We need a hand ratchet cable cutter for electricians and line crews who cut thick copper and aluminium cable on site, where there's no room or power for a big machine. Daily work goes up to 400 mm² of conductor, now and then 500 mm². Reckon on 25 kN at the edge to part 500 mm² of stranded copper. No steel wire or steel-cored cable, and dead cables only, so it needs no insulation rating. The fattest cable they meet is 52 mm over the sheath, and often they can't get at its end, so the tool has to go round it from the side.

Closed up for carrying it must fit a 350 mm tool pouch and stay shut in there, and I want it under a kilo. The biggest cut shouldn't need more than 400 N on the handle, and pulling that hard mustn't damage anything. People usually have the other hand on the cable, so it should work one-handed; a normal hand spans about 100 mm. When they relax their grip halfway through, the cut has to stay where it is. They must also be able to back out of a cut at any point, without tools.

It lives outdoors, in rain and grit, and gets used with gloves. We expect to make about 10,000 a year. This is a premium trade tool: buyers pay for one that lasts, so spend where it counts in use. How it's made and who makes it is up to you.

# The design

**What the cut asks of the tool**

The governing load is 25 kN on the moving edge. Opening round a 52 mm cable sets the size of the jaws; the 350 mm pouch sets the length left for handles. A plain pair of levers fails at once: even with the copper only 19 mm from the pivot the cut takes 25 kN × 19 mm = 475 Nm, about 520 Nm with friction. At 400 N that is a 1.3 m handle. The blade must be fed in steps.

**Getting round the cable and bringing the copper close to the pivot**

1. A hooked fixed blade carries a sickle-shaped moving blade on a screw at its tip. The sickle swings right out, so the tool goes on from the side. A closed ring with a sliding blade would have to be threaded over the cable's end.
2. The hook's hollow has a 29.5 mm radius, 39 mm from the pivot. The sickle's outer lobe has a 30 mm radius. With both holding teeth engaged, the lobe lies 6 mm off the hook's centre: 59.5 − 6 leaves about 53 mm.
3. A single lobe would leave the copper some 40 mm from the pivot and ask for 1,000 Nm. A second, inner lobe of 22 mm radius takes the hard part of the cut at a 19 mm lever.
4. Both edges are bevelled at 30° on their outer sides, so their flat faces slide together. The moving blade's bevel runs out before the throat: that metal carries the hub, so it shears with a square edge.

**Turning a squeeze into 520 Nm**

5. The teeth sit on the sickle's rim at 80 mm radius. The lobe reaches 70 mm from the pivot, so the rim can hardly be smaller. The push is 520 Nm / 80 mm = 6.5 kN.
6. Teeth are 1.5° apart (2.1 mm) and 1.25 mm deep. Their steep flanks lean 18°, so load draws both pawls in. The drive pawl has three teeth and the holding pawl two.
7. The upper handle turns on a 6 mm axle and carries the drive pawl on a 4.5 mm crank pin, 7.5 mm from the axle. Over the 44° swing the pin rises 5.6 mm. Two teeth need 4.2 mm; the rest covers the pawl's drop into the teeth and the give under load.
8. One tooth per full swing would cut the hand force, but needs a throw of about 4.7 mm. The two holes would then overlap. At 7.5 mm there are 2.25 mm of steel between them, just over the 2 mm cheek's thickness.
9. The rim can stand 80 mm beyond the pivot and the grips end 263 mm behind it: 343 mm in all. The pouch leaves next to no room for a longer handle.

**Holding, letting go and staying shut**

10. The holding pawl keeps the blade while the handle opens. Its thumb lever turns 10° and lifts the teeth about 1.3 mm clear. At the open stop, a sleeve tips the drive pawl clear too.
11. Each pawl has a peg in a recess of the wall, which keeps it in place while the blade is swung out.
12. Two torsion springs lie flat in the 7.5 mm housing. One presses both pawls in; the other opens the handle.
13. A sheet-steel tab on the handle drops its step against the frame and locks the handles shut. A wave washer keeps it where it is set.

**A thin housing with 7 kN inside**

14. The fixed blade is also the housing wall (7.5 mm) and the lower handle. One forging needs no joint at the shank's root. A blank cut from plate would have to be 16 mm thick to hold wall and shank.
15. Two 2 mm cheeks straddle the 3 mm pawl, so the crank pin is in double shear: 6.8 kN / (2 × 15.6 mm²) = 220 MPa. Bending adds 3.4 kN × 1.85 mm / 8.7 mm³ = 720 MPa, which 100Cr6 at 60 HRC bears. The handle is 7.2 mm thick in a 7.5 mm gap.
16. The axle runs on into the 2.28 mm cover. Held by the wall alone it would see 7.2 kN × 3.75 mm / 20.8 mm³ = 1,300 MPa.
17. Three sleeves space the cover. The upper one carries the holding pawl and dowels the cover; the lower two stop the handle.
18. The pivot screw's 7.96 mm journal has 50 mm². Even with the full 25 kN it sees 500 MPa in shear. The blades, lying side by side, also bend it; how much has to be worked out before release. A disc spring under its nut draws the blades together, and the cover keeps the rim from lifting.

**Making 10,000 a year**

- Blades, 42CrMo4: drop forged, milled, hardened to 54 HRC, then bores, edges and sliding faces ground. This asks for 5° draft and 1 mm of stock. The rim's teeth are broached; three windows lighten the blade.
- Cover and cheeks, C45: blanked and hardened, with only the bearing holes ground. Lock, DC01: blanked.
- Pawls, 42CrMo4: metal injection moulded and hardened, since teeth, pegs and stepped widths come out in one piece. The thumb lever is cored to even its walls.
- Axle and crank pin, 100Cr6 at 60 HRC; sleeves and pivot screw, 42CrMo4: headed or extruded cold, hardened, fits ground.
- Anchor pin, spacer pins and lock axle, C10C: cold headed. The last two stay soft for riveting.
- Grips, TPE: injection moulded over a long core, pushed over barbs on the steel.
- Springs: wound from spring steel.
- Bought: M4 × 25 button head screws, M4 and M8 lock nuts, washers, wave washer, circlip, shim and disc spring.

**Order of assembly**

1. Put the spacer pins, crank pin, lock axle and drive pawl between the cheeks, and rivet.
2. Fit the lock, wave washer, washer and circlip; push on the upper grip.
3. Press the axle into the fixed blade from behind, and the anchor pin and sleeves from the front.
4. Lower in the handle, then the holding pawl, then both springs, winding their legs back.
5. Lay on the moving blade. Fit the pivot screw, disc spring, shim and nut, and set the nut so that the blade swings without side play.
6. Close the cover with its screws, washers and nuts.
7. Push on the lower grip; try the release and lock, and make a cut.

**Check against the brief**

The model still has the 7.5 mm throw and doesn't yet include any of the changes called for below.

- 52 mm cable, from the side: met, about 53 mm.
- 500 mm² of copper: open. The drive is sized for 25 kN, but parts of the blades are estimated to yield at it, as told below; a clean finish is to be tested, and the pull and wear at the daily 400 mm² measured.
- 350 mm pouch: met, 343 mm with the blade in its longest position.
- Under 1 kg: met as drawn, about 0.8 kg; with the thicker parts called for below it has to be worked out again.
- 400 N on the handle: missed. 6.8 kN × 7.5 mm is 51 Nm, and about 59 Nm with pin friction. With the hand 130 mm out, near the grip's end, that is 455 N. The largest copper takes two hands. Before release the drive must take one tooth a stroke over a shorter swing, with a 6.4 mm throw: (6.8 kN × 6.4 mm + 8 Nm) / 130 mm is 396 N, which leaves nothing for a wrong guess at the friction, so the pull has to be measured. The drive pawl's eye, which would then run 0.6 mm into the axle, must be slimmer; the cheek's crank hole must be drilled, as the 1.15 mm of steel left beside the axle's hole is too thin to punch, and the strength of that strip has to be checked.
- No damage at that force: missed locally. The bending of the main sections isn't worked out yet, and the rim's tooth roots, the mouths of the pivot bores and the point where the fixed bevel ends are estimated to yield at the rated cut. Before release the rim, the pawls' noses with it and both hubs must be thicker, the housing deeper if the rim outgrows it, and the fixed bevel must end more gently; how much has to be worked out, and it costs weight.
- One-handed: missed for full strokes, which open to 123 mm. One-tooth strokes start at a span of about 90 mm and fit the hand, but the largest copper still takes two. The shorter swing must open to 100 mm at most; whether the holding pawl then still drops in has to be worked out.
- Cut stays put: to be tested. The holding pawl keeps it to within one tooth (1.5°), but with almost nothing in hand: at rated load it drops in an estimated 0.14° of blade travel before the handle stops, and scatter between pieces may take 0.13°. The new swing and the drive pawl's lead must be laid out for a wider margin.
- Backing out: met without tools. Under load a short squeeze must first relieve the holding pawl, in the largest copper with an estimated 70% of the cutting force.
- Stays shut: met. The lock holds the handles, and the holding pawl keeps the blade from opening.
- Rain, grit and gloves: to be tested. Steel is blackened or oiled and the drive greased, but nothing is sealed.
- Long life: not shown. Once rim and hubs are thickened, their fatigue has to be calculated, and then life is to be tested, watching the rim's teeth and the pivot bores.
- Premium price at 10,000 a year: not costed; pieces, tooling and assembly must be priced first.

One more weak spot: with the handles shut the gap between the grips is about 11 mm in mid-hand but only 5 mm near the guard, so a finger there can be pinched. To keep fingertips out of the gap, a lip runs back from each guard along the facing edge of its grip and stands about 3 mm out on both sides. Whether that is enough has to be tried before release, with gloves on. Bowing the handles apart instead would open them beyond 100 mm, which the shorter swing already uses up.

design.py (build123d, millimetres) builds the pieces and their assembly, and ends with product, the parts list, where each made piece names the folder of its shop programs. Its other words: bodies: what moves as one, the first standing still; joins: how the copies of a body hold; joints: a tree, each at 0 in the pose drawn; after: joints that move first; holds_by: the pair that keeps a setting, or hand, or load; stops: copies that meet at the end of a range; followers: pushed along until they touch; springs: their two ends; cables: drawn only; order: each copy with the way it comes from, and how far; show: about six seconds of the product at work; stands: false if it is held, hung or bolted down; set: formed after fitting; yearly: how many are made in a year; spec: the ratings, loads, sizes and flows of such a product.

FILE: design.py
"""Ratchet cutter for copper and aluminium cable to 500 mm2 and 52 mm across.

Pieces lie flat: x toward the blade pivot, y toward the moving handle, z from the shear plane toward the cover.
Outlines are lists of corners (x, y, radius).
"""
from math import asin, atan2, cos, degrees, radians, sin, tan

from build123d import *


def polar(radius, angle):
    return Vector(radius * cos(radians(angle)), radius * sin(radians(angle)))


def bearing(v):
    return degrees(atan2(v.Y, v.X))


def barbed(corners):
    """The corners of a tang, with barbs along its last edge."""
    end, root = (Vector(c[:2]) for c in corners[-2:])
    points = [end + (root - end).normalized() * (start + run) - (0, rise) for start in BARBS for run, rise in ((0, 0), (BARB_L, BARB_H), (BARB_L + 0.4, 0))]
    return [*corners[:-1], *[(p.X, p.Y, 0) for p in points], corners[-1]]


def spring_legs(coil, z, *pins):
    """Root and tip of a torsion spring's lower and upper leg, which lie against pins (place, diameter, leg length); the coil is left-handed."""
    mean, wire, turns = coil
    legs = []
    for side, (pin, d, length) in zip((1, -1), pins):
        heading = bearing(pin) + side * degrees(asin((mean + wire + d) / 2 / pin.length))
        root = polar(mean / 2, heading - 90 * side)
        legs.append((root, root + polar(length, heading)))
    rise = (turns + (bearing(legs[0][0]) - bearing(legs[1][0])) % 360 / 360) * (wire + COIL_GAP)
    return [[p + (0, 0, z + k * rise) for p in leg] for k, leg in enumerate(legs)]


FORGE_DRAFT, FORGE_STOCK, MOULD_DRAFT = 5, 1, 1
BEVEL, EDGE_LAND = 30, 0.1
LEAD_IN = 1  # on the back of the blade's tip, and on the wall's edge where the tip enters
PIVOT_D = 8
PRESS, RUN = 0.02, 0.04  # interference and play of ground pins in ground holes
BARBS, BARB_L, BARB_H = (12, 32, 52), 6, 0.7  # keep the grips on

# Moving blade
RIM_R, TIP_ANGLE, TAIL_ANGLE, TIP_RADII, HUB_R = 80, 54, 243, (3.5, 3), 8.5
BLADE_T, WEB_T, TEETH_W = 7.2, 5, 6.2
BLADE_PLAY = 0.05  # the greased faces touch, drawn together by the disc spring
FACET, FACET_W = 20, 10.5
RIM = [(72, 0, 0), (82, 0, 0), (82, TEETH_W, 0), (75, TEETH_W, 1), (74.2, WEB_T + 0.1, 1.5), (72.5, WEB_T - 0.1, 0)]
RIDGE_R, RIDGE_W, RIDGE_ARC, RIDGE_DRAFT, RIDGE_RAMP = 77, 3.2, (96, 139), 20, 20  # its ramp leads it under the cover
PITCH, FIRST_GAP, GAPS = 1.5, 56.6, 124
TOOTH_H, FLANK, RAMP, ROOT_R = 1.25, 18, 50, 0.2  # the pawls push on the flank and ride over the ramp
EDGE_START, EDGE_HEADING = (42.5, 57), 146.5
EDGE_ARCS = [(70, 19.5), (30, 96), (13, -48), (22, 71)]  # radius, turn
THROAT_ARCS = [(16, 65), (9, 80), (HUB_R, -160)]
BEVEL_ARCS, FACET_ARCS = [*EDGE_ARCS, (16, 8), (7.5, 90)], [*EDGE_ARCS, (8, 125)]  # they run out: the throat carries the hub, and shears with a square edge
BACK = [(-33, -64, 10), (-30, -35.5, 38), (HUB_R, -12.5, 19)]
RIB_DRAFT, BACK_CHAMFER, WINDOW_ROUND = 60, 1, 0.8
RIB = [(-50, -90, 0), (-45.5, -26, 44), (-20.5, -11.5, 8), (-20.5, 30, 0), (30, 30, 0), (30, -90, 0)]
WINDOWS = [
    [(-33.5, 61, 2.6), (-48, 51, 55), (-57, 37.5, 3.5), (-45.5, 31.5, 5), (-41, 44, 25), (-30.5, 56, 2.6)],
    [(-64, 24.5, 4), (-68.5, 10, 60), (-67, -8.5, 5), (-46, -2, 6), (-48.5, 11, 30), (-49, 23.5, 6)],
    [(-65.5, -24.5, 6), (-58, -40, 45), (-43, -54, 4.5), (-36.5, -35, 35), (-26.5, -22.5, 8), (-39.5, -9, 7)],
]

# Fixed blade
WALL_T = 7.5
HOOK_AT, HOOK_R = Vector(-41, 1.5), 56
JAW_AT, JAW_R = Vector(-39, 0.5), 29.5
HOOK_ARC, HOOK_CHAMFER = (-20, 165), 0.9
JAW_END, JAW_BEVEL, JAW_BOSS = 195, (15, 235), 9.2  # the bevel is on the back
LAND_W, FIELD_DEPTH, BOSS_R, FIELD_R = 6, 0.6, 11.5, 71
JOG_X, JOG_RUN, JOG_LAG = -119, 5, 3.5  # brings the shank in line with the moving handle
LOCK_EDGE = (-110.5, 16)
MOUTH = [(-76, -28.5, 12), (-66, -12.7, 8)]  # the blade's tip enters over this edge
WALL = [(-75.5, 45, 3), (-83.5, 28.5, 8), (-98, LOCK_EDGE[1], 10), (*LOCK_EDGE, 1), (LOCK_EDGE[0], -10, 3), (JOG_X, -11, 2),
        (JOG_X, -53, 12), *MOUTH]
HOOK_END = [(-9.5, -9.5, 9), (14, -7.5, 3)]
SHANK_T, SHANK_TAPER = 9.5, 0.55
BLEND_X, BLEND_R, SHOULDER_R = JOG_X - 0.5, 5, 2.3  # the shank's root blends into the wall's edge, and into its machined front
SHANK = [(-114, -10.5, 0), (-257, -15.9, 2), (-257, -21.6, 2), (BLEND_X, -25.4, BLEND_R)]
SHANK_FOOT = [(BLEND_X, -33, 0), (-114, -33, 0)]  # lies inside the wall

# Housing
ROOM, COVER_T, COVER_ROUND = 7.5, 2.28, 0.45
MID = ROOM / 2
COVER = [(-70.5, 25.5, 8), (-92, 25, 9), (-110, 12, 4), (-111.5, -10, 2), (-118, -11, 2), (-118, -51.5, 11), (-71.5, -25.5, 10)]
SCREW_D, SCREW_L, SCREW_HOLE = 4, 25, 4.3
SEAT_D, SEAT_DEPTH, DOWEL_D, DOWEL_L = 7.5, 5, 6.2, 2  # the sleeves are pressed into the wall; the upper one dowels the cover, which props the axle
DOWEL_CLEAR = 6.4  # the cover's holes for the other two
SLEEVE_D = SEAT_D + PRESS
UPPER_SCREW = Vector(-85, 18.5)

# Moving handle: the grip runs along -x from the axle
AXLE_AT, AXLE_D = Vector(-96, -7.5), 6
HANDLE_ANGLE, SWING = -48, 44
CHEEK_T, CHEEK_GAP = 2, 3.2
HANDLE_T = 2 * CHEEK_T + CHEEK_GAP
THROW, THROW_ANGLE, CRANK_D, CRANK_BOSS = 7.5, 18, 4.5, 6  # the crank pin carries the drive pawl, and floats between wall and cover
CRANK = polar(THROW, THROW_ANGLE)
SPACER_D, SPACER_COLLAR, RIVET_D, RIVET_H = 2.5, 4.5, 3.8, 0.6  # shoulder rivets
SPACERS = [Vector(-42, 9), Vector(-80, 8), Vector(-118, 6.5)]
TAIL, TAIL_R = Vector(-1, -10), 2.5  # the return spring presses here
LOCK_AT, LOCK_D, LOCK_COLLAR, FLARE_D, FLARE_H = Vector(-27, 19), 4, 6, 5, 0.4
HEEL = Vector(-15.5, -7.5)  # closing stop
TANG = [(-32, 20.5, 0), (-50, 15.5, 30), (-162, 7.8, 2), (-162, 2, 2), (-32, 2, 0)]
CHEEK = [(-15.5, 12.5, 8), (-22.5, 25.5, 6), (-31.5, 23, 2), *barbed(TANG), (-29, 2, 1), (-27, -0.5, 1.5), (-17.5, HEEL.Y, 3),
         (-11, HEEL.Y, 4), (TAIL.X - 2, TAIL.Y - TAIL_R, 4), (TAIL.X + 1.25 * TAIL_R, TAIL.Y - TAIL_R, TAIL_R), (0.8, -6.6, 1.5),
         *[(CRANK.X + CRANK_BOSS, CRANK.Y + y, CRANK_BOSS - 0.1) for y in (-4, 5)]]

# The two lower sleeves stop the handle: the crank's boss lands on the front one, the heel on the rear one
CRANK_AT = AXLE_AT + CRANK.rotate(Axis.Z, HANDLE_ANGLE)
KICK = polar(CRANK_BOSS + SLEEVE_D / 2, -72)
SCREWS = [UPPER_SCREW, CRANK_AT + KICK, AXLE_AT + (HEEL - (0, SLEEVE_D / 2)).rotate(Axis.Z, HANDLE_ANGLE + SWING)]

# Drive pawl, with the blade pivot on its +x; its spur lands on the front sleeve, which tips it clear of the teeth when the handle is open
PAWL_RHO, PAWL_EYE, PAWL_T, PAWL_OPEN = 88.2, 4, 3, 8.3  # the teeth fit best in the short stroke under load, which draws pin and rim 0.7 together
PAWL_TEETH, PAWL_LEAD, NOSE_W = 3, 9.3, TEETH_W - 0.1  # its lead lets the holding pawl drop in before the handle shuts, also under load
PAWL_RAMP, PAWL_ROUND, PAWL_EASE = 42, 0.25, 1  # steep ramps leave room for round roots; the top flank is eased, as it bears first in a full stroke
SPUR_ANGLE = bearing(KICK) - PAWL_OPEN + degrees(asin((PAWL_EYE + SLEEVE_D / 2) / KICK.length))
SPUR = [Vector(x, -PAWL_EYE).rotate(Axis.Z, SPUR_ANGLE) for x in (0, 8)]
PAWL = [(SPUR[0].X, SPUR[0].Y, 0), (SPUR[1].X, SPUR[1].Y, 1), (7.1, 0, 10), (8.9, 10.5, 0), (13, 10.5, 0), (13, 17.5, 0), (7, 17.5, 3), (3.3, 13, 4), (-3.3, 2.2, 0)]
PAWL_NOSE = [(0, 19, 0), (0, 16.5, 0), (7.5, 5.5, 0), (14, 5.5, 0), (14, 19, 0)]  # as wide as the rim's teeth, clear of the cheeks
PAWL_PEG, TRACK_AT, TRACK_L, TRACK_W = Vector(5.1, 12), Vector(-85.7, 4.4), 5, 6.35  # a peg in a slot of the wall holds it up while the blade is swung out

# Holding pawl and thumb lever
HOLD_EYE, HOLD_EYE_T, HOLD_BORE, HOLD_TEETH, HOLD_GAP, HOLD_LASH = 5.8, 4.2, SEAT_D + 0.15, 2, FIRST_GAP + 68 * PITCH, 0.08
HOLD_TIP, HOLD_TILT = polar(RIM_R - TOOTH_H, HOLD_GAP - (HOLD_TEETH - 1) * PITCH), 1.5  # load tips the pawl back so far; both teeth then bear
LEVER = [(5, 3, 0), (6, 24, 0), (-5.8, 24, 0.8), (-5.2, 19.5, 6), (-1.4, 12, 15), (-0.5, 3, 0)]
THUMB_AT, THUMB_R, LEVER_FRONT = (-20, 5), 24.5, 2
LEVER_BACK = -3  # lets the lock pass behind it
POCKETS = [
    [(3.6, 6.5, 0.5), (3.5, 8.5, 0.5), (-0.1, 8.5, 0.5), (0.1, 6.5, 0.5)],
    [(3.4, 9.3, 0.5), (2.4, 13, 8), (0.2, 17, 0.5), (-3, 17, 0.5), (-0.9, 12.5, 8), (-0.2, 9.3, 0.5)],
    [(-0.2, 17.8, 0.5), (-4.9, 23.4, 0.5), (-4.5, 19.7, 2), (-3.4, 17.8, 0.5)],
]
POCKET_DEPTH, GROOVES, GROOVE_START, GROOVE_SPAN, GROOVE_DEPTH = 1.8, 14, 17, 31, 0.3
NOSE = [(3.8, 3, 0), (5.5, 0.5, 0), (10, 9.3, 0), (14, 9.3, 0), (14, 13.8, 0), (8, 13.8, 3), (3.8, 9, 0)]
PEG_AT, PEG_D, PEG_L, PEG_HOLE, RELEASE = polar(10, 222), 2.5, 2, 4.5, 10  # a peg in a wider hole of the wall ends the lever's swing
TRACK_DEPTH = PEG_L + 0.3
PEG_SWING = 2 * degrees(asin((PEG_HOLE - PEG_D) / 4 / PEG_AT.length))
PEG_HOLE_AT = UPPER_SCREW + PEG_AT.rotate(Axis.Z, RELEASE - PEG_SWING)

# Torsion springs, as (mean diameter, wire, whole turns)
PAWL_COIL, RETURN_COIL, COIL_GAP = (9, 0.8, 2), (16, 1.8, 2), 0.03
ANCHOR_AT, ANCHOR_D, ANCHOR_L = Vector(-106, -33.5), 6, 4.5  # the anchor pin's shank, pressed into the wall up to its shoulder
ARBOR_D, ARBOR_H = 13, ROOM - 0.3  # its head carries the return spring, and is shut in by the cover
# One sits on the upper sleeve, and presses both pawls into the teeth by the front ends of their pegs
PAWL_LEGS = spring_legs(PAWL_COIL, 4.8, (PEG_AT, PEG_D, 10), (CRANK_AT + PAWL_PEG.rotate(Axis.Z, PAWL_OPEN) - UPPER_SCREW, PEG_D, 17))
# The other sits on the anchor pin, stands against the rear sleeve and opens the handle by the front cheek's tail
RETURN_LEGS = spring_legs(RETURN_COIL, 1.2, (SCREWS[2] - ANCHOR_AT, SLEEVE_D, 13.5), (AXLE_AT + TAIL.rotate(Axis.Z, HANDLE_ANGLE) - ANCHOR_AT, 2 * TAIL_R, 18))

# Handle lock, drawn as it lies when set: the handle springs back until its step meets the wall's edge, and its ear stands up for the thumb
LOCK_T, LOCK_SWING, LOCK_EYE, LOCK_PLAY = 1.9, 46, 4.3, 0.7
LOCK_STEP = Vector(LOCK_EDGE) - AXLE_AT - LOCK_AT.rotate(Axis.Z, HANDLE_ANGLE + SWING)
WAVE_T, WAVE_GAP, WASHER_T, CLIP_T, CLIP_GROOVE = 0.5, 0.7, 0.8, 0.6, 3.2  # the wave washer fills its gap, but is drawn flat

# Grips: runs of sections (x, y0, y1, thickness), each run one loft
RIPPLES, RIPPLE_X, RIPPLE_PITCH, RIPPLE_H, RIPPLE_FALL = 3, -58, 19, 1.8, 1.5


def ripple_row(k):
    """The upper grip's section, k finger ripples from the first hollow."""
    swell = RIPPLE_H * sin(radians(180 * k)) ** 2
    return RIPPLE_X - k * RIPPLE_PITCH, -0.5, 19 - k * RIPPLE_FALL + swell, 14 + (swell - k) / 6


UPPER_GRIP = [
    [(-32, 0, 23.5, 15.5), (-44, 0, 23, 15.5)],
    [(-44, 0, 23, 15.5), (-50, -0.3, 20.5, 14.6), ripple_row(0)],
    *[[ripple_row(k + j / 6) for j in range(7)] for k in range(RIPPLES)],
    [ripple_row(RIPPLES), (-135, -1, 14, 13.5), (-161.5, -2, 12.8, 13.5)],
]
UPPER_GUARD = ([(-45, -5), (-40.5, 47)], [(-4, 0, 0), (-4, 10, 3), (22, 13.5, 60), (45, 11, 10), (45, 0, 0)])  # its face in side view, half its outline
LOWER_GRIP = [
    [(-121.5, -29.5, -7.2, 15.5), (-132, -29.5, -7.2, 15.5)],
    [(-132, -29.5, -7.2, 15.5), (-135, -29.3, -8.5, 15.2), (-140, -29, -9, 15)],
    [(-140, -29, -9, 15), (-200, -27.5, -11.3, 14), (-257, -25.6, -13.8, 12.6)],
]
LOWER_GUARD = ([(-136, -42), (-136, -12)], [(-11, 0, 0), (-11, 4.5, 0), (-21, 11.5, 12), (-41, 9.5, 8), (-41, 0, 0)])
GUARD_T, GUARD_ROUND, GUARD_BLEND = 5, 1.9, 1.5
# A lip runs back from each guard along the edge that faces the other grip, and keeps fingertips out of the gap
LIP_OUT, LIP_ROUND = 10, 0.8  # from the grip's middle, which leaves about 3 beyond its side
UPPER_LIP = [(-47, 1.2, 1.5), (-47, 5.2, 1.5), (-156, 3.4, 1.5), (-156, -0.6, 1.5)]
LOWER_LIP = [(-137, -14.2, 1.5), (-137, -9.9, 1.5), (-250, -14.3, 1.5), (-250, -18.2, 1.5)]
END_L, END_ROUND, END_SLANT = 6, 3, 3.5
TANG_TIGHT, SHANK_TIGHT = 0.2, 0.4  # a side; the soft grips stretch over the steel and its barbs, but are drawn as moulded

# Pivot
HEAD_D, HEAD_H, SLOT_W, SLOT_DEPTH, SLOT_ANGLE = 11, 4, 1.2, 1.8, 42
PIVOT_L, THREAD_END, NECK_D, SINK_D = 28, -15.5, 7.19, 9.2  # the hub is countersunk for the neck under the head
SHIM_T, DISC_T, DISC_H, DISC_D = 0.5, 0.9, 1.1, 16
AXLE_HEAD_D, AXLE_HEAD_H = 9, 2

# In use
FLOOR, STROKES, OVERRUN, REST = 71.2, 21, 0.55, 0.05
BITE_AT, BITE_WAY = (-31, 9.5), 199  # where the cable bears on the moving blade
WORK = [((12, 23), 171, (-0.35, -0.03, -1)), ((-21, 11.5), 0, (-0.05, -0.12, -1)), ((18, -24), -270, (0.4, -0.1, -1))]  # the cable in the blades: place, z, direction

# Headed pins, as (diameter, z) from one end to the other
OUT, IN, AXLE_L = HANDLE_T / 2, CHEEK_GAP / 2, WALL_T + ROOM + COVER_T
CLIP_Z = -OUT - LOCK_T - WAVE_GAP - WASHER_T
GROOVE_Z = CLIP_Z - CLIP_T
PIVOT_SCREW = [(PIVOT_D - 1.6, -PIVOT_L), (PIVOT_D, 0.8 - PIVOT_L), (PIVOT_D, THREAD_END), (NECK_D, THREAD_END), (NECK_D, THREAD_END + 1.4),
               (PIVOT_D - RUN, THREAD_END + 2), (PIVOT_D - RUN, -0.25), (SINK_D - 0.4, 0), (HEAD_D, 0), (HEAD_D, HEAD_H - 0.7), (HEAD_D - 1.4, HEAD_H)]
AXLE = [(AXLE_HEAD_D - 0.8, -AXLE_HEAD_H), (AXLE_HEAD_D, 0.4 - AXLE_HEAD_H), (AXLE_HEAD_D, 0), (AXLE_D + PRESS, 0), (AXLE_D + PRESS, WALL_T - 0.5),
        (AXLE_D - RUN, WALL_T - 0.3), (AXLE_D - RUN, AXLE_L - 0.3), (AXLE_D - 0.6, AXLE_L)]
SLEEVE = [(SLEEVE_D - 0.4, -SEAT_DEPTH), (SLEEVE_D, 0.2 - SEAT_DEPTH), (SLEEVE_D, ROOM), (DOWEL_D - RUN, ROOM),
          (DOWEL_D - RUN, ROOM + DOWEL_L - 0.2), (DOWEL_D - 0.3, ROOM + DOWEL_L)]
ANCHOR_PIN = [(ANCHOR_D - 0.5, -ANCHOR_L), (ANCHOR_D + PRESS, 0.6 - ANCHOR_L), (ANCHOR_D + PRESS, 0), (ARBOR_D, 0), (ARBOR_D, ARBOR_H - 0.5), (ARBOR_D - 1, ARBOR_H)]
CRANK_PIN = [(CRANK_D - 0.4, -OUT), (CRANK_D - RUN, 0.2 - OUT), (CRANK_D - RUN, OUT - 0.2), (CRANK_D - 0.4, OUT)]
RIVET_END = [(SPACER_COLLAR, IN), (SPACER_D, IN), (SPACER_D, OUT), (RIVET_D, OUT), (RIVET_D, OUT + 0.3), (RIVET_D - 0.8, OUT + RIVET_H)]
SPACER_PIN = [*[(d, -z) for d, z in RIVET_END[::-1]], *RIVET_END]
LOCK_SHANK = [(LOCK_D - 0.5, GROOVE_Z - 1.2), (LOCK_D - 0.1, GROOVE_Z - 1), (LOCK_D - 0.1, -IN), (LOCK_COLLAR, -IN), (LOCK_COLLAR, IN)]
LOCK_AXLE = [*LOCK_SHANK, (LOCK_D, IN), (LOCK_D, OUT), (FLARE_D, OUT), (FLARE_D - 0.4, OUT + FLARE_H), (3.4, OUT + FLARE_H), (2.4, OUT - 0.2), (2.4, OUT - 1.2)]


def outline(corners):
    """A face from corners (x, y, radius)."""
    with BuildSketch() as sketch:
        with BuildLine():
            FilletPolyline(*[c[:2] for c in corners], radius=[c[2] for c in corners], close=True)
        make_face()
    face = sketch.face()
    return face if face.normal_at().Z > 0 else -face


def drafted(face, height, angle):
    """A flat face extruded up or down, narrowing as it goes."""
    way = Vector(0, 0, height).normalized()
    with BuildPart() as part:
        extrude(face, amount=abs(height), dir=way)
        draft([f for f in part.faces() if abs(f.normal_at().Z) < 0.01], Plane(face.center(), z_dir=way), angle)
    return part.part


def turned(profile):
    """A round solid from (diameter, z) along its outside."""
    with BuildPart() as part:
        with BuildSketch(Plane.XZ):
            Polygon((0, profile[0][1]), *[(d / 2, z) for d, z in profile], (0, profile[-1][1]), align=None)
        revolve()
    return part.part


def ring(bore, outside, height):
    with BuildPart() as part:
        with BuildSketch():
            Circle(outside / 2)
            Circle(bore / 2, mode=Mode.SUBTRACT)
        extrude(amount=height)
    return part.part


def toothed(first, count, root_r=ROOT_R):
    """Corners along the rim's teeth, from the gap at that angle on; the steep flanks face the pawls."""
    before, after = (degrees(TOOTH_H * tan(radians(a)) / RIM_R) for a in (FLANK, RAMP))
    gap = [(RIM_R, -before, 0), (RIM_R - TOOTH_H, 0, root_r), (RIM_R, after, 0)]
    return [(*tuple(polar(r, first + k * PITCH + a))[:2], round_) for k in range(count) for r, a, round_ in gap]


def cutting_edge(arcs):
    with BuildLine() as edge:
        start, way = EDGE_START, polar(1, EDGE_HEADING)
        for radius, turn in arcs:
            arc = JernArc(start, way, radius, turn)
            start, way = arc @ 1, arc % 1
    return edge.wire()


def bevel(arcs, angle, foot, reach):
    """What a bevel takes off along the moving blade's edge."""
    slope = tan(radians(angle))
    with BuildPart() as cut:
        with BuildSketch(Plane(EDGE_START, x_dir=polar(1, EDGE_HEADING - 90), z_dir=polar(-1, EDGE_HEADING))):
            Polygon((-2, foot - 2 * slope), (reach, foot + reach * slope), (reach, 10), (-2, 10), align=None)
        sweep(path=cutting_edge(arcs))
    return cut.part


def lead_in(a, b):
    """What a chamfer takes off the underside of an edge from a to b, with the metal on its left."""
    slope, way = tan(radians(BEVEL)), (b - a).normalized()
    with BuildPart() as cut:
        with BuildSketch(Plane(a - 4 * way, x_dir=way.rotate(Axis.Z, 90), z_dir=way)):
            Polygon((-1, -slope), (LEAD_IN / slope + 1, -slope), (-1, LEAD_IN + slope), align=None)
        extrude(amount=(b - a).length + 8)
    return cut.part


TIP_EDGE, MOUTH_EDGE = (Vector(EDGE_START), polar(RIM_R + FORGE_STOCK, TIP_ANGLE)), [Vector(c[:2]) for c in MOUTH]

def moving_forging():
    """The moving blade as forged, above the parting at its flat back."""
    top = BLADE_T + FORGE_STOCK
    with BuildPart() as blade:
        with BuildSketch(mode=Mode.PRIVATE) as plan:
            with BuildLine():
                rim = CenterArc((0, 0), RIM_R + FORGE_STOCK, TIP_ANGLE, TAIL_ANGLE - TIP_ANGLE)
                edge = cutting_edge(EDGE_ARCS + THROAT_ARCS)
                back = FilletPolyline(rim @ 1, *[c[:2] for c in BACK], edge @ 1, radius=[c[2] for c in BACK])
                add(edge)
                Line(EDGE_START, rim @ 0)
            make_face()
            for corner, radius in zip(TIP_EDGE, TIP_RADII):
                fillet(plan.vertices().sort_by_distance(corner)[0], radius)
        full = add(drafted(plan.face(), top, FORGE_DRAFT))
        split(bisect_by=Plane.XY.offset(WEB_T), keep=Keep.BOTTOM)
        add(bevel(FACET_ARCS, FACET, WEB_T - FACET_W * tan(radians(FACET)), FACET_W + 1), mode=Mode.SUBTRACT)
        with BuildPart():
            with BuildSketch(Plane.XZ):
                add(outline(RIM))
            revolve()
            with BuildSketch(Plane.XY.offset(TEETH_W), mode=Mode.PRIVATE) as ridge:
                with BuildLine():
                    crest = CenterArc((0, 0), RIDGE_R, *RIDGE_ARC)
                SlotArc(crest, RIDGE_W)
            ramp = Plane(crest @ 0 + (0, 0, TEETH_W), z_dir=Vector(0, 0, 1) - crest % 0 * tan(radians(RIDGE_RAMP)))
            add(drafted(ridge.sketch.face(), top - TEETH_W, RIDGE_DRAFT).split(ramp, Keep.BOTTOM))
            add(drafted(outline(RIB), top, RIB_DRAFT))
            add(full, mode=Mode.INTERSECT)
        add(bevel(EDGE_ARCS[:2], BEVEL, FORGE_STOCK + 0.3, 12.5), mode=Mode.SUBTRACT)
        spine = Wire([*back.edges(), edge.order_edges()[-1]])
        with BuildSketch(Plane(spine @ 0, x_dir=(spine % 0).rotate(Axis.Z, 90), z_dir=spine % 0)):
            Polygon((-0.5, BLADE_T - BACK_CHAMFER - 1), (BACK_CHAMFER + 2.5, BLADE_T + 2), (-0.5, BLADE_T + 2), align=None)
        sweep(path=spine, mode=Mode.SUBTRACT)
        for window in WINDOWS:
            add(drafted(Pos(Z=WEB_T) * outline(window), -WEB_T, FORGE_DRAFT), mode=Mode.SUBTRACT)
        web = blade.faces().filter_by(Plane.XY).filter_by_position(Axis.Z, WEB_T - 0.01, WEB_T + 0.01).sort_by(SortBy.AREA)[-1]
        fillet([e for wire in web.inner_wires() for e in wire.edges()], WINDOW_ROUND)
    return blade.part


def tooth_broach():
    """Corners of the broach that cuts the rim."""
    outer = [(*tuple(polar(RIM_R + 12, a))[:2], 0) for a in range(TAIL_ANGLE + 3, 45, -15)]
    return [(*tuple(polar(RIM_R, TIP_ANGLE - 3))[:2], 0), *toothed(FIRST_GAP, GAPS), (*tuple(polar(RIM_R, TAIL_ANGLE + 3))[:2], 0), *outer]


def make_moving_blade():
    with BuildPart() as blade:
        add(moving_forging())
        split(bisect_by=Plane.XY.offset(BLADE_T), keep=Keep.BOTTOM)
        add(bevel(BEVEL_ARCS, BEVEL, EDGE_LAND, 12.5), mode=Mode.SUBTRACT)
        add(lead_in(*TIP_EDGE), mode=Mode.SUBTRACT)
        extrude(outline(tooth_broach()), amount=BLADE_T, mode=Mode.SUBTRACT)
        with Locations((0, 0, BLADE_T)):
            CounterSinkHole(PIVOT_D / 2, SINK_D / 2, counter_sink_angle=180 - 2 * BEVEL)
    return blade.part


def jaw_bevel(foot, start, turn):
    """What a bevel takes off the back of the fixed blade."""
    slope, reach = tan(radians(BEVEL)), 2 * WALL_T
    with BuildPart() as cut:
        with BuildSketch(Plane(JAW_AT, x_dir=polar(1, start), z_dir=polar(1, start - 90))):
            Polygon((JAW_R - 1, slope - foot), (JAW_R - 1, -foot - reach * slope), (JAW_R + reach, -foot - reach * slope), align=None)
        revolve(axis=Axis(JAW_AT, (0, 0, 1)), revolution_arc=turn)
    return cut.part


def shank_face(x, side, radius=0):
    """A corner of the shank's side view, on its front (1) or back (-1)."""
    return x, MID + side * (SHANK_T / 2 + (x - JOG_X) * tan(radians(SHANK_TAPER))), radius


# The forging dies part along the front
SHANK_FRONT = [(40, FORGE_STOCK, 0), (JOG_X, FORGE_STOCK, 2), shank_face(JOG_X - JOG_RUN, 1, 3), shank_face(-280, 1)]
SHANK_BACK = [shank_face(-280, -1), shank_face(JOG_X - JOG_LAG - JOG_RUN, -1, 3), (JOG_X - JOG_LAG, -WALL_T - FORGE_STOCK, 3), (40, -WALL_T - FORGE_STOCK, 0)]


def shank(plan, side):
    with BuildPart() as part:
        add(drafted(Pos(Z=MID + SHANK_T / 2) * plan, -SHANK_T - WALL_T - FORGE_STOCK, FORGE_DRAFT))
        extrude(Plane.XZ * side, amount=HOOK_R, both=True, mode=Mode.INTERSECT)
    return part.part


def shank_pocket():
    """The room that the shank is pressed into."""
    views = SHANK + SHANK_FOOT, [shank_face(40, 1), shank_face(-280, 1), *SHANK_BACK]
    return Pos(Z=-MID) * shank(*[offset(outline(view), -SHANK_TIGHT).face() for view in views])


def field():
    """The shallow recess in the hook, which leaves a land along the edge to slide on."""
    with BuildSketch() as plan:
        with Locations(HOOK_AT):
            Circle(HOOK_R - LAND_W + FORGE_STOCK / 2)
        with Locations(JAW_AT):
            Circle(JAW_R + LAND_W - FORGE_STOCK / 2, mode=Mode.SUBTRACT)
        Circle(FIELD_R, mode=Mode.INTERSECT)
        Circle(BOSS_R, mode=Mode.SUBTRACT)
        split(bisect_by=Plane.XZ, keep=Keep.BOTTOM)
        fillet(plan.vertices(), 2)
    return drafted(Pos(Z=FORGE_STOCK) * plan.face(), -FORGE_STOCK - FIELD_DEPTH, 30)


def fixed_forging():
    """The fixed blade as forged, with stock on both faces and on its bevel."""
    face, depth = Plane.XY.offset(FORGE_STOCK), WALL_T + 2 * FORGE_STOCK
    with BuildPart() as blade:
        with BuildSketch(face, mode=Mode.PRIVATE) as plan:
            with BuildLine():
                hook = CenterArc(HOOK_AT, HOOK_R, 0, 125)
                jaw = CenterArc(JAW_AT, JAW_R, 0, JAW_END)
                FilletPolyline(hook @ 1, *[c[:2] for c in WALL], jaw @ 1, radius=[c[2] for c in WALL])
                FilletPolyline(jaw @ 0, *[c[:2] for c in HOOK_END], hook @ 0, radius=[c[2] for c in HOOK_END])
            make_face()
        add(drafted(plan.sketch.face(), -depth, FORGE_DRAFT))
        add(jaw_bevel(FORGE_STOCK + 0.3, -JAW_BEVEL[0], 300), mode=Mode.SUBTRACT)
        add(turned([(2 * JAW_BOSS - 1.6, FORGE_STOCK - depth), (2 * JAW_BOSS, FORGE_STOCK)]))
        add(shank(outline(barbed(SHANK) + SHANK_FOOT), outline(SHANK_FRONT + SHANK_BACK)))
        add(field(), mode=Mode.SUBTRACT)
    return blade.part


WALL_HOLES = [(Vector(), PIVOT_D), (AXLE_AT, AXLE_D)]


def make_fixed_blade():
    with BuildPart() as blade:
        add(fixed_forging())
        with BuildSketch(Plane.XZ):
            with Locations((JOG_X - SHOULDER_R, 0)):
                RectangleRounded(150, 2 * ROOM, SHOULDER_R, align=Align.MIN)
        extrude(amount=75, both=True, mode=Mode.SUBTRACT)
        split(bisect_by=Plane.XY.offset(-WALL_T))
        add(jaw_bevel(EDGE_LAND, *JAW_BEVEL), mode=Mode.SUBTRACT)
        with BuildSketch(Plane(HOOK_AT, x_dir=polar(1, HOOK_ARC[0]), z_dir=polar(1, HOOK_ARC[0] - 90))):
            with Locations((HOOK_R + 1, 1)):
                RegularPolygon(2 + HOOK_CHAMFER, 4)
        revolve(axis=Axis(HOOK_AT, (0, 0, 1)), revolution_arc=HOOK_ARC[1], mode=Mode.SUBTRACT)
        add(lead_in(*MOUTH_EDGE).mirror(Plane.XY), mode=Mode.SUBTRACT)
        for at, d in WALL_HOLES:
            with Locations(at):
                Hole(d / 2)
        with Locations(*SCREWS):
            CounterBoreHole(SCREW_HOLE / 2, SEAT_D / 2, SEAT_DEPTH)
        with Locations(ANCHOR_AT):
            Hole(ANCHOR_D / 2, SEAT_DEPTH)
        with BuildSketch():
            with Locations(TRACK_AT):
                SlotCenterToCenter(TRACK_L, TRACK_W, rotation=90)
            with Locations(PEG_HOLE_AT):
                Circle(PEG_HOLE / 2)
        extrude(amount=-TRACK_DEPTH, mode=Mode.SUBTRACT)
    return blade.part


COVER_HOLES = [(UPPER_SCREW, DOWEL_D), (AXLE_AT, AXLE_D), *[(at, DOWEL_CLEAR) for at in SCREWS[1:]]]
CHEEK_HOLES = [(CRANK, CRANK_D), (Vector(), AXLE_D), (LOCK_AT, LOCK_D), *[(at, SPACER_D) for at in SPACERS]]


def plate(corners, holes, thickness):
    with BuildPart() as part:
        with BuildSketch():
            add(outline(corners))
            for at, d in holes:
                with Locations(at):
                    Circle(d / 2, mode=Mode.SUBTRACT)
        extrude(amount=thickness)
    return part.part


def make_cover():
    with BuildPart() as cover:
        add(plate(COVER, COVER_HOLES, COVER_T))
        fillet(cover.faces().sort_by(Axis.Z)[-1].outer_wire().edges(), COVER_ROUND)
    return cover.part


def make_cheek():
    return plate(CHEEK, CHEEK_HOLES, CHEEK_T)


def rim_under(first, count):
    """The piece of rim that the holding pawl's teeth fit into."""
    ends = [(*tuple(polar(r, a))[:2], 0) for r, a in ((RIM_R + 0.3, first + (count + 3) * PITCH), (70, first + (count + 3) * PITCH), (70, first - 3 * PITCH), (RIM_R + 0.3, first - 3 * PITCH))]
    return outline([*toothed(first, count, ROOT_R + 0.05), *ends])


def drive_gaps():
    """What is cut away round the drive pawl's teeth, about the blade's pivot."""
    tip_r, depth = RIM_R - TOOTH_H, radians(PITCH) * RIM_R / (tan(radians(FLANK)) + tan(radians(PAWL_RAMP)))
    tips = [180 - PAWL_LEAD - k * PITCH for k in range(PAWL_TEETH)]
    corners = [(70, 180, 0), (RIM_R + 0.3, tips[0] + 4 * PITCH, 0), (RIM_R, tips[0] + degrees(TOOTH_H * tan(radians(RAMP)) / RIM_R), 0)]
    for tip in tips:
        flank, root = (FLANK - PAWL_EASE, 0) if tip == tips[-1] else (FLANK, PAWL_ROUND)
        corners += [(tip_r, tip, PAWL_ROUND), (tip_r + depth, tip - degrees(depth * tan(radians(flank)) / RIM_R), root)]
    return outline([(*tuple(polar(r, a))[:2], round_) for r, a, round_ in [*corners, (70, tips[-1] - 3 * PITCH, 0)]])


def peg():
    """Runs in the wall at its back end, and takes a leg of the pawl spring at its front end."""
    return turned([(PEG_D, -OUT - PEG_L), (PEG_D, OUT)])


def make_drive_pawl():
    with BuildPart() as pawl:
        with BuildSketch() as plan:
            add(outline(PAWL))
            Circle(PAWL_EYE)
            Circle(CRANK_D / 2, mode=Mode.SUBTRACT)
            with Locations((PAWL_RHO, 0)):
                add(drive_gaps(), mode=Mode.SUBTRACT)
        extrude(amount=PAWL_T / 2, both=True)
        with BuildSketch(Plane.XY.offset(-OUT)):
            add(plan.sketch)
            add(outline(PAWL_NOSE), mode=Mode.INTERSECT)
        extrude(amount=NOSE_W)
        with Locations(PAWL_PEG):
            add(peg())
    return pawl.part


def make_holding_pawl():
    with BuildPart() as pawl:
        with BuildSketch(mode=Mode.PRIVATE) as plan:
            add(outline(LEVER))
            with Locations(THUMB_AT):
                Circle(THUMB_R, mode=Mode.INTERSECT)
                with PolarLocations(THUMB_R, GROOVES, GROOVE_START, GROOVE_SPAN):
                    RegularPolygon(GROOVE_DEPTH, 4, mode=Mode.SUBTRACT)
        add(drafted(plan.face(), LEVER_FRONT, MOULD_DRAFT))
        add(drafted(plan.face(), LEVER_BACK, MOULD_DRAFT))
        with BuildSketch(Plane.XY.offset(-OUT)):
            add(outline(NOSE))
            with Locations(Location(HOLD_TIP - UPPER_SCREW, -HOLD_TILT) * Pos(-HOLD_TIP)):
                for lash in 0, HOLD_LASH:
                    add(rim_under(HOLD_GAP + lash - (HOLD_TEETH - 1) * PITCH, HOLD_TEETH), mode=Mode.SUBTRACT)
        extrude(amount=NOSE_W)
        Cylinder(HOLD_EYE - 0.5, HANDLE_T, mode=Mode.SUBTRACT)
        with BuildSketch(Plane.XY.offset(-OUT)) as eye:
            Circle(HOLD_EYE)
            SlotCenterPoint(PEG_AT / 2, PEG_AT, PEG_D + 2)
            fillet(eye.vertices().sort_by_distance(PEG_AT / 2)[:2], 1.5)
            Circle(HOLD_BORE / 2, mode=Mode.SUBTRACT)
        extrude(amount=HOLD_EYE_T)
        for pocket in POCKETS:
            extrude(Pos(Z=LEVER_FRONT - POCKET_DEPTH) * outline(pocket), amount=HANDLE_T, mode=Mode.SUBTRACT)
        with Locations(PEG_AT):
            add(peg())
    return pawl.part


def make_lock():
    x, y = LOCK_STEP.X, LOCK_STEP.Y - 0.05
    with BuildPart() as lock:
        with BuildSketch():
            add(outline([(0, -LOCK_EYE, 0), (x - LOCK_PLAY, -0.7, 1), (x - LOCK_PLAY, y, 0), (x + 2.5, y, 1.5), (x + 7.7, y + 6.6, 2), (x + 4.2, y + 9.8, 2),
                         (x - 1.5, y + 4, 6), (-1.2, LOCK_EYE - 0.2, 0)]))
            Circle(LOCK_EYE)
            Circle(LOCK_D / 2 + 0.05, mode=Mode.SUBTRACT)
        extrude(amount=LOCK_T)
    return lock.part


def grip(runs, guard, lip):
    """A grip's outside: D-shaped sections, round toward the fingers or palm, the guard and the lip."""
    x, y0, y1, t = runs[-1][-1]
    quarter = [(p.Y, END_ROUND * (1 - p.X)) for p in (polar(1, a) for a in (0, 30, 55, 80))]
    end = [(x - END_L * s, y0 + k, y1 - END_SLANT * s - k / 2, t - 2 * k) for s, k in quarter]
    with BuildPart() as body:
        for run in [*runs, end]:
            for x, y0, y1, t in run:
                flat, full = 0.3 * min(t, y1 - y0), 0.47 * min(t, y1 - y0)
                r0, r1 = (flat, full) if y1 > 0 else (full, flat)
                with BuildSketch(Plane.YZ.offset(x)):
                    add(outline([(y0, -t / 2, r0), (y1, -t / 2, r1), (y1, t / 2, r1), (y0, t / 2, r0)]))
            loft()
        (a, b), tongue = guard
        with BuildPart(mode=Mode.PRIVATE) as half:
            extrude(outline([(*a, 0), (*b, 0), (b[0] - GUARD_T, b[1], 0), (a[0] - GUARD_T, a[1], 0)]), amount=15, taper=MOULD_DRAFT)
            extrude(Plane.YZ * outline(tongue), amount=200, both=True, mode=Mode.INTERSECT)
            fillet([e for e in half.edges() if e.center().Z > 0.01 and e.bounding_box().size.X < GUARD_T - 1], GUARD_ROUND)
        split(bisect_by=Plane.XY)
        add(half.part)
        fillet([e for e in body.edges(Select.NEW) if e.center().Z > 0.01], GUARD_BLEND)
        with BuildPart(mode=Mode.PRIVATE) as edging:
            add(drafted(outline(lip), LIP_OUT, MOULD_DRAFT))
            fillet(edging.faces().sort_by(Axis.Z)[-1].outer_wire().edges(), LIP_ROUND)
        add(edging.part)
        mirror(about=Plane.XY)
    return body.part


def tang():
    """The room that the cheeks are pressed into."""
    return extrude(Pos(X=TANG_TIGHT) * offset(outline(TANG), -TANG_TIGHT, kind=Kind.INTERSECTION), amount=HANDLE_T / 2 - TANG_TIGHT, both=True)


def make_upper_grip():
    with BuildPart() as part:
        add(grip(UPPER_GRIP, UPPER_GUARD, UPPER_LIP))
        add(tang(), mode=Mode.SUBTRACT)
    return part.part


def make_lower_grip():
    with BuildPart() as part:
        add(grip(LOWER_GRIP, LOWER_GUARD, LOWER_LIP))
        add(shank_pocket(), mode=Mode.SUBTRACT)
    return part.part


def make_pivot_screw():
    with BuildPart() as screw:
        add(turned(PIVOT_SCREW))
        with Locations((0, 0, HEAD_H)):
            Box(2 * HEAD_D, SLOT_W, 2 * SLOT_DEPTH, mode=Mode.SUBTRACT)
    return screw.part

def make_axle():
    return turned(AXLE)


def make_anchor_pin():
    return turned(ANCHOR_PIN)

def make_crank_pin():
    return turned(CRANK_PIN)


def make_spacer_pin():
    return turned(SPACER_PIN)


def make_lock_axle(profile=LOCK_AXLE):
    with BuildPart() as axle:
        add(turned(profile))
        with Locations((0, 0, GROOVE_Z)):
            add(ring(CLIP_GROOVE, LOCK_COLLAR, CLIP_T + 0.05), mode=Mode.SUBTRACT)
    return axle.part


def make_sleeve():
    with BuildPart() as sleeve:
        add(turned(SLEEVE))
        Hole(SCREW_HOLE / 2)
    return sleeve.part


def torsion_spring(coil, legs):
    """The coils are drawn as a plain ring."""
    mean, wire, _ = coil
    low, high = (root.Z for root, tip in legs)
    with BuildPart() as spring:
        add(Pos(Z=low - (wire + COIL_GAP) / 2) * ring(mean - wire - COIL_GAP, mean + wire + COIL_GAP, high - low + wire + COIL_GAP))
        for root, tip in legs:
            with BuildSketch(Plane(root, z_dir=tip - root)):
                Circle(wire / 2)
            extrude(amount=(tip - root).length)
    return spring.part


def make_pawl_spring():
    return torsion_spring(PAWL_COIL, PAWL_LEGS)


def make_return_spring():
    return torsion_spring(RETURN_COIL, RETURN_LEGS)


def make_cover_screw():
    """ISO 7380 M4 x 25."""
    with BuildPart() as screw:
        with BuildSketch(Plane.XZ):
            with BuildLine():
                Polyline((1.55, 2.2), (0, 2.2), (0, -SCREW_L), (1.55, -SCREW_L), (2, 0.5 - SCREW_L), (2, 0), (3.8, 0), (3.8, 0.35))
                RadiusArc((3.8, 0.35), (1.55, 2.2), -4)
            make_face()
        revolve()
        with BuildSketch(Plane.XY.offset(2.2)):
            RegularPolygon(1.25, 6, major_radius=False)
        extrude(amount=-1.4, mode=Mode.SUBTRACT)
    return screw.part


def make_nut(d, flats, height, collar):
    """ISO 10511, with the collar of its nylon insert."""
    corners, edge = flats * 1.16, flats * 0.06
    with BuildPart() as nut:
        with BuildSketch():
            RegularPolygon(flats / 2, 6, major_radius=False)
        extrude(amount=height)
        add(turned([(flats, 0), (corners, edge), (corners, height - edge), (flats, height)]), mode=Mode.INTERSECT)
        add(turned([(0.94 * flats, height), (0.8 * flats, height + collar)]))
        Hole(d / 2)
    return nut.part


def make_disc_spring():
    """DIN 2093 A 16, pressed from its free height of 1.25; the nut sets how hard it draws the blades together."""
    with BuildPart() as disc:
        with BuildSketch(Plane.XZ):
            Polygon((4.1, DISC_H - DISC_T), (DISC_D / 2, 0), (DISC_D / 2, DISC_T), (4.1, DISC_H), align=None)
        revolve()
    return disc.part


def make_clip():
    """DIN 6799 3.2."""
    with BuildPart() as clip:
        add(ring(CLIP_GROOVE, 7, CLIP_T))
        with Locations((3, 0)):
            Box(6, 2.7, 3, mode=Mode.SUBTRACT)
    return clip.part


TOOL = Location((0, 0, FLOOR), (90, 0, 0))
HANDLE = TOOL * Location(AXLE_AT + (0, 0, MID), HANDLE_ANGLE)
FLIP = Rot(X=180)


def at(point, z=0, angle=0):
    return Location(Vector(point) + (0, 0, z), angle)


def spot(point, z=MID):
    return list((TOOL * at(point, z)).position)


def way(angle):
    return [cos(radians(angle)), 0, sin(radians(angle))]


if __name__ == "__main__":
    cheek, sleeve, spacer, screw, nut = make_cheek(), make_sleeve(), make_spacer_pin(), make_cover_screw(), make_nut(SCREW_D, 7, 3.2, 1.8)
    washer, lock_z = ring(4.3, 9, WASHER_T), -HANDLE_T / 2 - LOCK_T
    assembly = Compound(children=[
        TOOL * make_fixed_blade(),  # Fixed blade-1
        TOOL * Pos(Z=BLADE_PLAY) * make_moving_blade(),  # Moving blade-1
        TOOL * at((0, 0), BLADE_PLAY + BLADE_T, SLOT_ANGLE) * make_pivot_screw(),  # Pivot screw-1
        TOOL * Pos(Z=-WALL_T) * FLIP * make_disc_spring(),  # Disc spring-1
        TOOL * Pos(Z=-WALL_T - DISC_H) * FLIP * ring(PIVOT_D + 0.1, 14, SHIM_T),  # Shim-1
        TOOL * Pos(Z=-WALL_T - SHIM_T - DISC_H) * FLIP * make_nut(PIVOT_D, 13, 6.8, 2.4),  # Pivot nut-1
        TOOL * at(AXLE_AT, -WALL_T) * make_axle(),  # Axle-1
        TOOL * at(ANCHOR_AT) * make_anchor_pin(),  # Anchor pin-1
        *[TOOL * at(p) * sleeve for p in SCREWS],  # Sleeve
        TOOL * Pos(Z=ROOM) * make_cover(),  # Cover-1
        *[TOOL * at(p, ROOM + COVER_T) * screw for p in SCREWS],  # Cover screw
        *[TOOL * at(p, -WALL_T) * FLIP * washer for p in SCREWS],  # Cover washer
        *[TOOL * at(p, -WALL_T - WASHER_T) * FLIP * nut for p in SCREWS],  # Cover nut
        *[HANDLE * Pos(Z=z) * cheek for z in (-HANDLE_T / 2, CHEEK_GAP / 2)],  # Cheek
        *[HANDLE * at(p) * spacer for p in SPACERS],  # Spacer pin
        HANDLE * at(CRANK) * make_crank_pin(),  # Crank pin-1
        HANDLE * at(LOCK_AT) * make_lock_axle(),  # Lock axle-1
        HANDLE * at(LOCK_AT, lock_z, LOCK_SWING - HANDLE_ANGLE - SWING) * make_lock(),  # Lock-1
        HANDLE * at(LOCK_AT, lock_z - WAVE_T) * ring(4.3, 9, WAVE_T),  # Wave washer-1
        HANDLE * at(LOCK_AT, CLIP_Z) * washer,  # Lock washer-1
        HANDLE * at(LOCK_AT, CLIP_Z - CLIP_T, -90) * make_clip(),  # Circlip-1
        HANDLE * make_upper_grip(),  # Upper grip-1
        TOOL * Pos(Z=MID) * make_lower_grip(),  # Lower grip-1
        TOOL * at(CRANK_AT, MID, PAWL_OPEN) * make_drive_pawl(),  # Drive pawl-1
        TOOL * at(UPPER_SCREW, MID) * make_holding_pawl(),  # Holding pawl-1
        TOOL * at(UPPER_SCREW) * make_pawl_spring(),  # Pawl spring-1
        TOOL * at(ANCHOR_AT) * make_return_spring(),  # Return spring-1
    ])

FRONT, BEHIND = [0, -1, 0], [0, 1, 0]
CHEEKS, SPACER_PINS = ["Cheek-1", "Cheek-2"], ["Spacer pin-1", "Spacer pin-2", "Spacer pin-3"]
SLEEVES = ["Sleeve-1", "Sleeve-2", "Sleeve-3"]
BLACK, RED = "blackened steel", "#e8382f plastic"
product = {
    "name": "Ratchet cable cutter",
    "yearly": 10000,
    "pieces": {
        "Fixed blade": {"folder": "fixed_blade", "material": "alloy steel 42CrMo4", "finish": BLACK},
        "Moving blade": {"folder": "moving_blade", "material": "alloy steel 42CrMo4", "finish": BLACK},
        "Cover": {"folder": "cover", "material": "steel C45", "finish": BLACK},
        "Cheek": {"folder": "cheek", "material": "steel C45", "finish": BLACK},
        "Lock": {"folder": "lock", "material": "steel DC01", "finish": BLACK},
        "Drive pawl": {"folder": "drive_pawl", "material": "alloy steel 42CrMo4", "finish": "steel"},
        "Holding pawl": {"folder": "holding_pawl", "material": "alloy steel 42CrMo4", "finish": "steel"},
        "Upper grip": {"folder": "upper_grip", "material": "TPE", "finish": RED},
        "Lower grip": {"folder": "lower_grip", "material": "TPE", "finish": RED},
        "Pivot screw": {"folder": "pivot_screw", "material": "alloy steel 42CrMo4", "finish": BLACK,
                        "threads": [{"male": True, "d": PIVOT_D, "pitch": 1.25, "from": [0, 0, THREAD_END], "to": [0, 0, -PIVOT_L]}]},
        "Axle": {"folder": "axle", "material": "bearing steel 100Cr6", "finish": BLACK},
        "Crank pin": {"folder": "crank_pin", "material": "bearing steel 100Cr6", "finish": BLACK},
        "Anchor pin": {"folder": "anchor_pin", "material": "cold-heading steel C10C", "finish": BLACK},
        "Spacer pin": {"folder": "spacer_pin", "material": "cold-heading steel C10C", "finish": BLACK, "set": True},
        "Lock axle": {"folder": "lock_axle", "material": "cold-heading steel C10C", "finish": BLACK, "set": True},
        "Sleeve": {"folder": "sleeve", "material": "alloy steel 42CrMo4", "finish": BLACK},
        "Pawl spring": {"folder": "pawl_spring", "material": "spring steel", "finish": "steel"},
        "Return spring": {"folder": "return_spring", "material": "spring steel", "finish": "steel"},
        "Cover screw": {"bought": "ISO7380 M4x25", "finish": BLACK},
        "Cover washer": {"bought": "ISO7089 M4", "finish": BLACK},
        "Cover nut": {"bought": "ISO10511 M4", "finish": BLACK},
        "Pivot nut": {"bought": "ISO7040 M8", "finish": BLACK},
        "Shim": {"bought": "shim ring DIN 988 8 x 14 x 0.5", "material": "spring steel", "finish": BLACK},
        "Disc spring": {"bought": "disc spring DIN 2093 A 16 (16 x 8.2 x 0.9)", "material": "spring steel", "finish": BLACK},
        "Wave washer": {"bought": "DIN137 M4", "finish": BLACK},
        "Lock washer": {"bought": "ISO7089 M4", "finish": BLACK},
        "Circlip": {"bought": "DIN6799 3.2", "finish": BLACK},
    },
    "bodies": {
        "frame": ["Fixed blade-1"],
        "blade": ["Moving blade-1"],
        "handle": [*CHEEKS, *SPACER_PINS, "Crank pin-1", "Lock axle-1", "Wave washer-1", "Lock washer-1", "Circlip-1", "Upper grip-1"],
        "drive pawl": ["Drive pawl-1"],
        "holding pawl": ["Holding pawl-1"],
        "lock": ["Lock-1"],
    },
    "joins": [
        *[[piece, "Fixed blade-1", "press"] for piece in ["Axle-1", "Anchor pin-1", *SLEEVES]],
        *[[pin, cheek, "stake"] for pin in SPACER_PINS for cheek in CHEEKS], ["Lock axle-1", "Cheek-2", "stake"],
        ["Circlip-1", "Lock axle-1", "snap"],
        ["Lower grip-1", "Fixed blade-1", "snap"], *[["Upper grip-1", cheek, "snap"] for cheek in CHEEKS],
    ],
    "joints": [
        {"name": "handle", "type": "hinge", "on": "frame", "moves": "handle", "at": spot(AXLE_AT), "axis": FRONT, "range": [0, SWING]},
        {"name": "blade", "type": "hinge", "on": "frame", "moves": "blade", "at": spot((0, 0)), "axis": BEHIND, "holds_by": ["Holding pawl-1", "Moving blade-1"]},
        # Its peg leaves the drive pawl about 17 degrees against the frame; the range is what that comes to over the handle's swing
        {"name": "drive pawl", "type": "hinge", "on": "handle", "moves": "drive pawl", "at": spot(CRANK_AT), "axis": FRONT, "range": [-51, 7]},
        {"name": "holding pawl", "type": "hinge", "on": "frame", "moves": "holding pawl", "at": spot(UPPER_SCREW), "axis": FRONT, "range": [RELEASE - 2 * PEG_SWING, RELEASE]},
        # Swung back, the lock rubs the soft grip from -33 on; the range is that with the handles shut
        {"name": "lock", "type": "hinge", "on": "handle", "moves": "lock", "at": spot(AXLE_AT + LOCK_AT.rotate(Axis.Z, HANDLE_ANGLE)), "axis": BEHIND,
         "range": [-64, LOCK_SWING], "after": {"handle": SWING}, "holds_by": ["Wave washer-1", "Lock-1"]},
    ],
    "stops": [
        *[{"joint": "handle", "at": end, "between": [cheek, sleeve]} for end, sleeve in ((0, "Sleeve-2"), (SWING, "Sleeve-3")) for cheek in CHEEKS],
        *[{"joint": "holding pawl", "at": end, "between": ["Holding pawl-1", "Fixed blade-1"]} for end in (RELEASE - 2 * PEG_SWING, RELEASE)],
        {"joint": "lock", "at": LOCK_SWING, "between": ["Lock-1", "Fixed blade-1"]},
    ],
    "followers": [
        # With the blade swung out, both pawls rest on their pegs. The thumb lifts the holding pawl, under load after a slight squeeze
        {"joint": "drive pawl", "between": ["Drive pawl-1", "Moving blade-1", "Sleeve-2"], "toward": -1},
        {"joint": "holding pawl", "between": ["Holding pawl-1", "Moving blade-1"], "toward": -1},
    ],
    "springs": [
        {"copy": "Pawl spring-1", "from": ["holding pawl", spot(UPPER_SCREW + PAWL_LEGS[0][1], 0)], "to": ["drive pawl", spot(UPPER_SCREW + PAWL_LEGS[1][1], 0)]},
        {"copy": "Return spring-1", "from": ["frame", spot(ANCHOR_AT + RETURN_LEGS[0][1], 0)], "to": ["handle", spot(ANCHOR_AT + RETURN_LEGS[1][1], 0)]},
    ],
    "order": [
        {"put": ["Fixed blade-1"]},
        {"put": ["Axle-1"], "from": BEHIND, "travel": 20},
        {"put": ["Anchor pin-1", *SLEEVES], "from": FRONT, "travel": 15},
        {"group": "handle", "steps": [
            {"put": ["Cheek-1"]},
            {"put": [*SPACER_PINS, "Crank pin-1", "Lock axle-1"], "from": FRONT, "travel": 12},
            {"put": ["Drive pawl-1"], "from": FRONT, "travel": 12},
            {"put": ["Cheek-2"], "from": FRONT, "travel": 10},
            {"put": ["Lock-1"], "from": BEHIND, "travel": 10},
            {"put": ["Wave washer-1"], "from": BEHIND, "travel": 10},
            {"put": ["Lock washer-1"], "from": BEHIND, "travel": 10},
            {"put": ["Circlip-1"], "from": way(HANDLE_ANGLE + 90), "travel": 10},
            {"put": ["Upper grip-1"], "from": way(HANDLE_ANGLE + 180), "travel": 130},
        ]},
        {"put": ["@handle"], "from": FRONT, "travel": 25},
        {"put": ["Holding pawl-1"], "from": FRONT, "travel": 15},
        {"put": ["Pawl spring-1", "Return spring-1"], "from": FRONT, "travel": 12},  # their legs are wound back by hand
        {"put": ["Moving blade-1"], "from": FRONT, "travel": 15},
        {"put": ["Pivot screw-1"], "from": FRONT, "travel": 30},
        {"put": ["Disc spring-1"], "from": BEHIND, "travel": 15},
        {"put": ["Shim-1"], "from": BEHIND, "travel": 15},
        {"put": ["Pivot nut-1"], "from": BEHIND, "travel": 15},
        {"put": ["Cover-1"], "from": FRONT, "travel": 10},
        {"put": ["Cover screw-1", "Cover screw-2", "Cover screw-3"], "from": FRONT, "travel": 30},
        {"put": ["Cover washer-1", "Cover washer-2", "Cover washer-3"], "from": BEHIND, "travel": 10},
        {"put": ["Cover nut-1", "Cover nut-2", "Cover nut-3"], "from": BEHIND, "travel": 10},
        {"put": ["Lower grip-1"], "from": way(180), "travel": 135},
    ],
    "show": [step for k in range(1, STROKES + 1) for step in (
        {"move": {"handle": SWING, "blade": 2 * PITCH * k + OVERRUN}, "seconds": 0.4 if k < 4 else 0.15},
        {"move": {"handle": 0, "blade": 2 * PITCH * k + REST}, "seconds": 0.3 if k < 4 else 0.12})],
    "cables": [{"d": 26, "finish": "black rubber", "through": [["frame", spot(p, z), list((TOOL * Pos(d)).position - TOOL.position)] for p, z, d in WORK]}],
    "stands": False,
    # A hand's full force, and the 25 kN that 500 mm2 of copper takes at 19 from the pivot, with friction
    "spec": {"size": [308, None, None], "grams": 800, "loads": [
        {"joint": "handle", "newtons": 400}, {"joint": "blade", "newton_metres": 520},
        {"on": "Moving blade-1", "newtons": 25000, "way": way(BITE_WAY), "at": spot(BITE_AT, BLADE_PLAY + EDGE_LAND)}]},
}
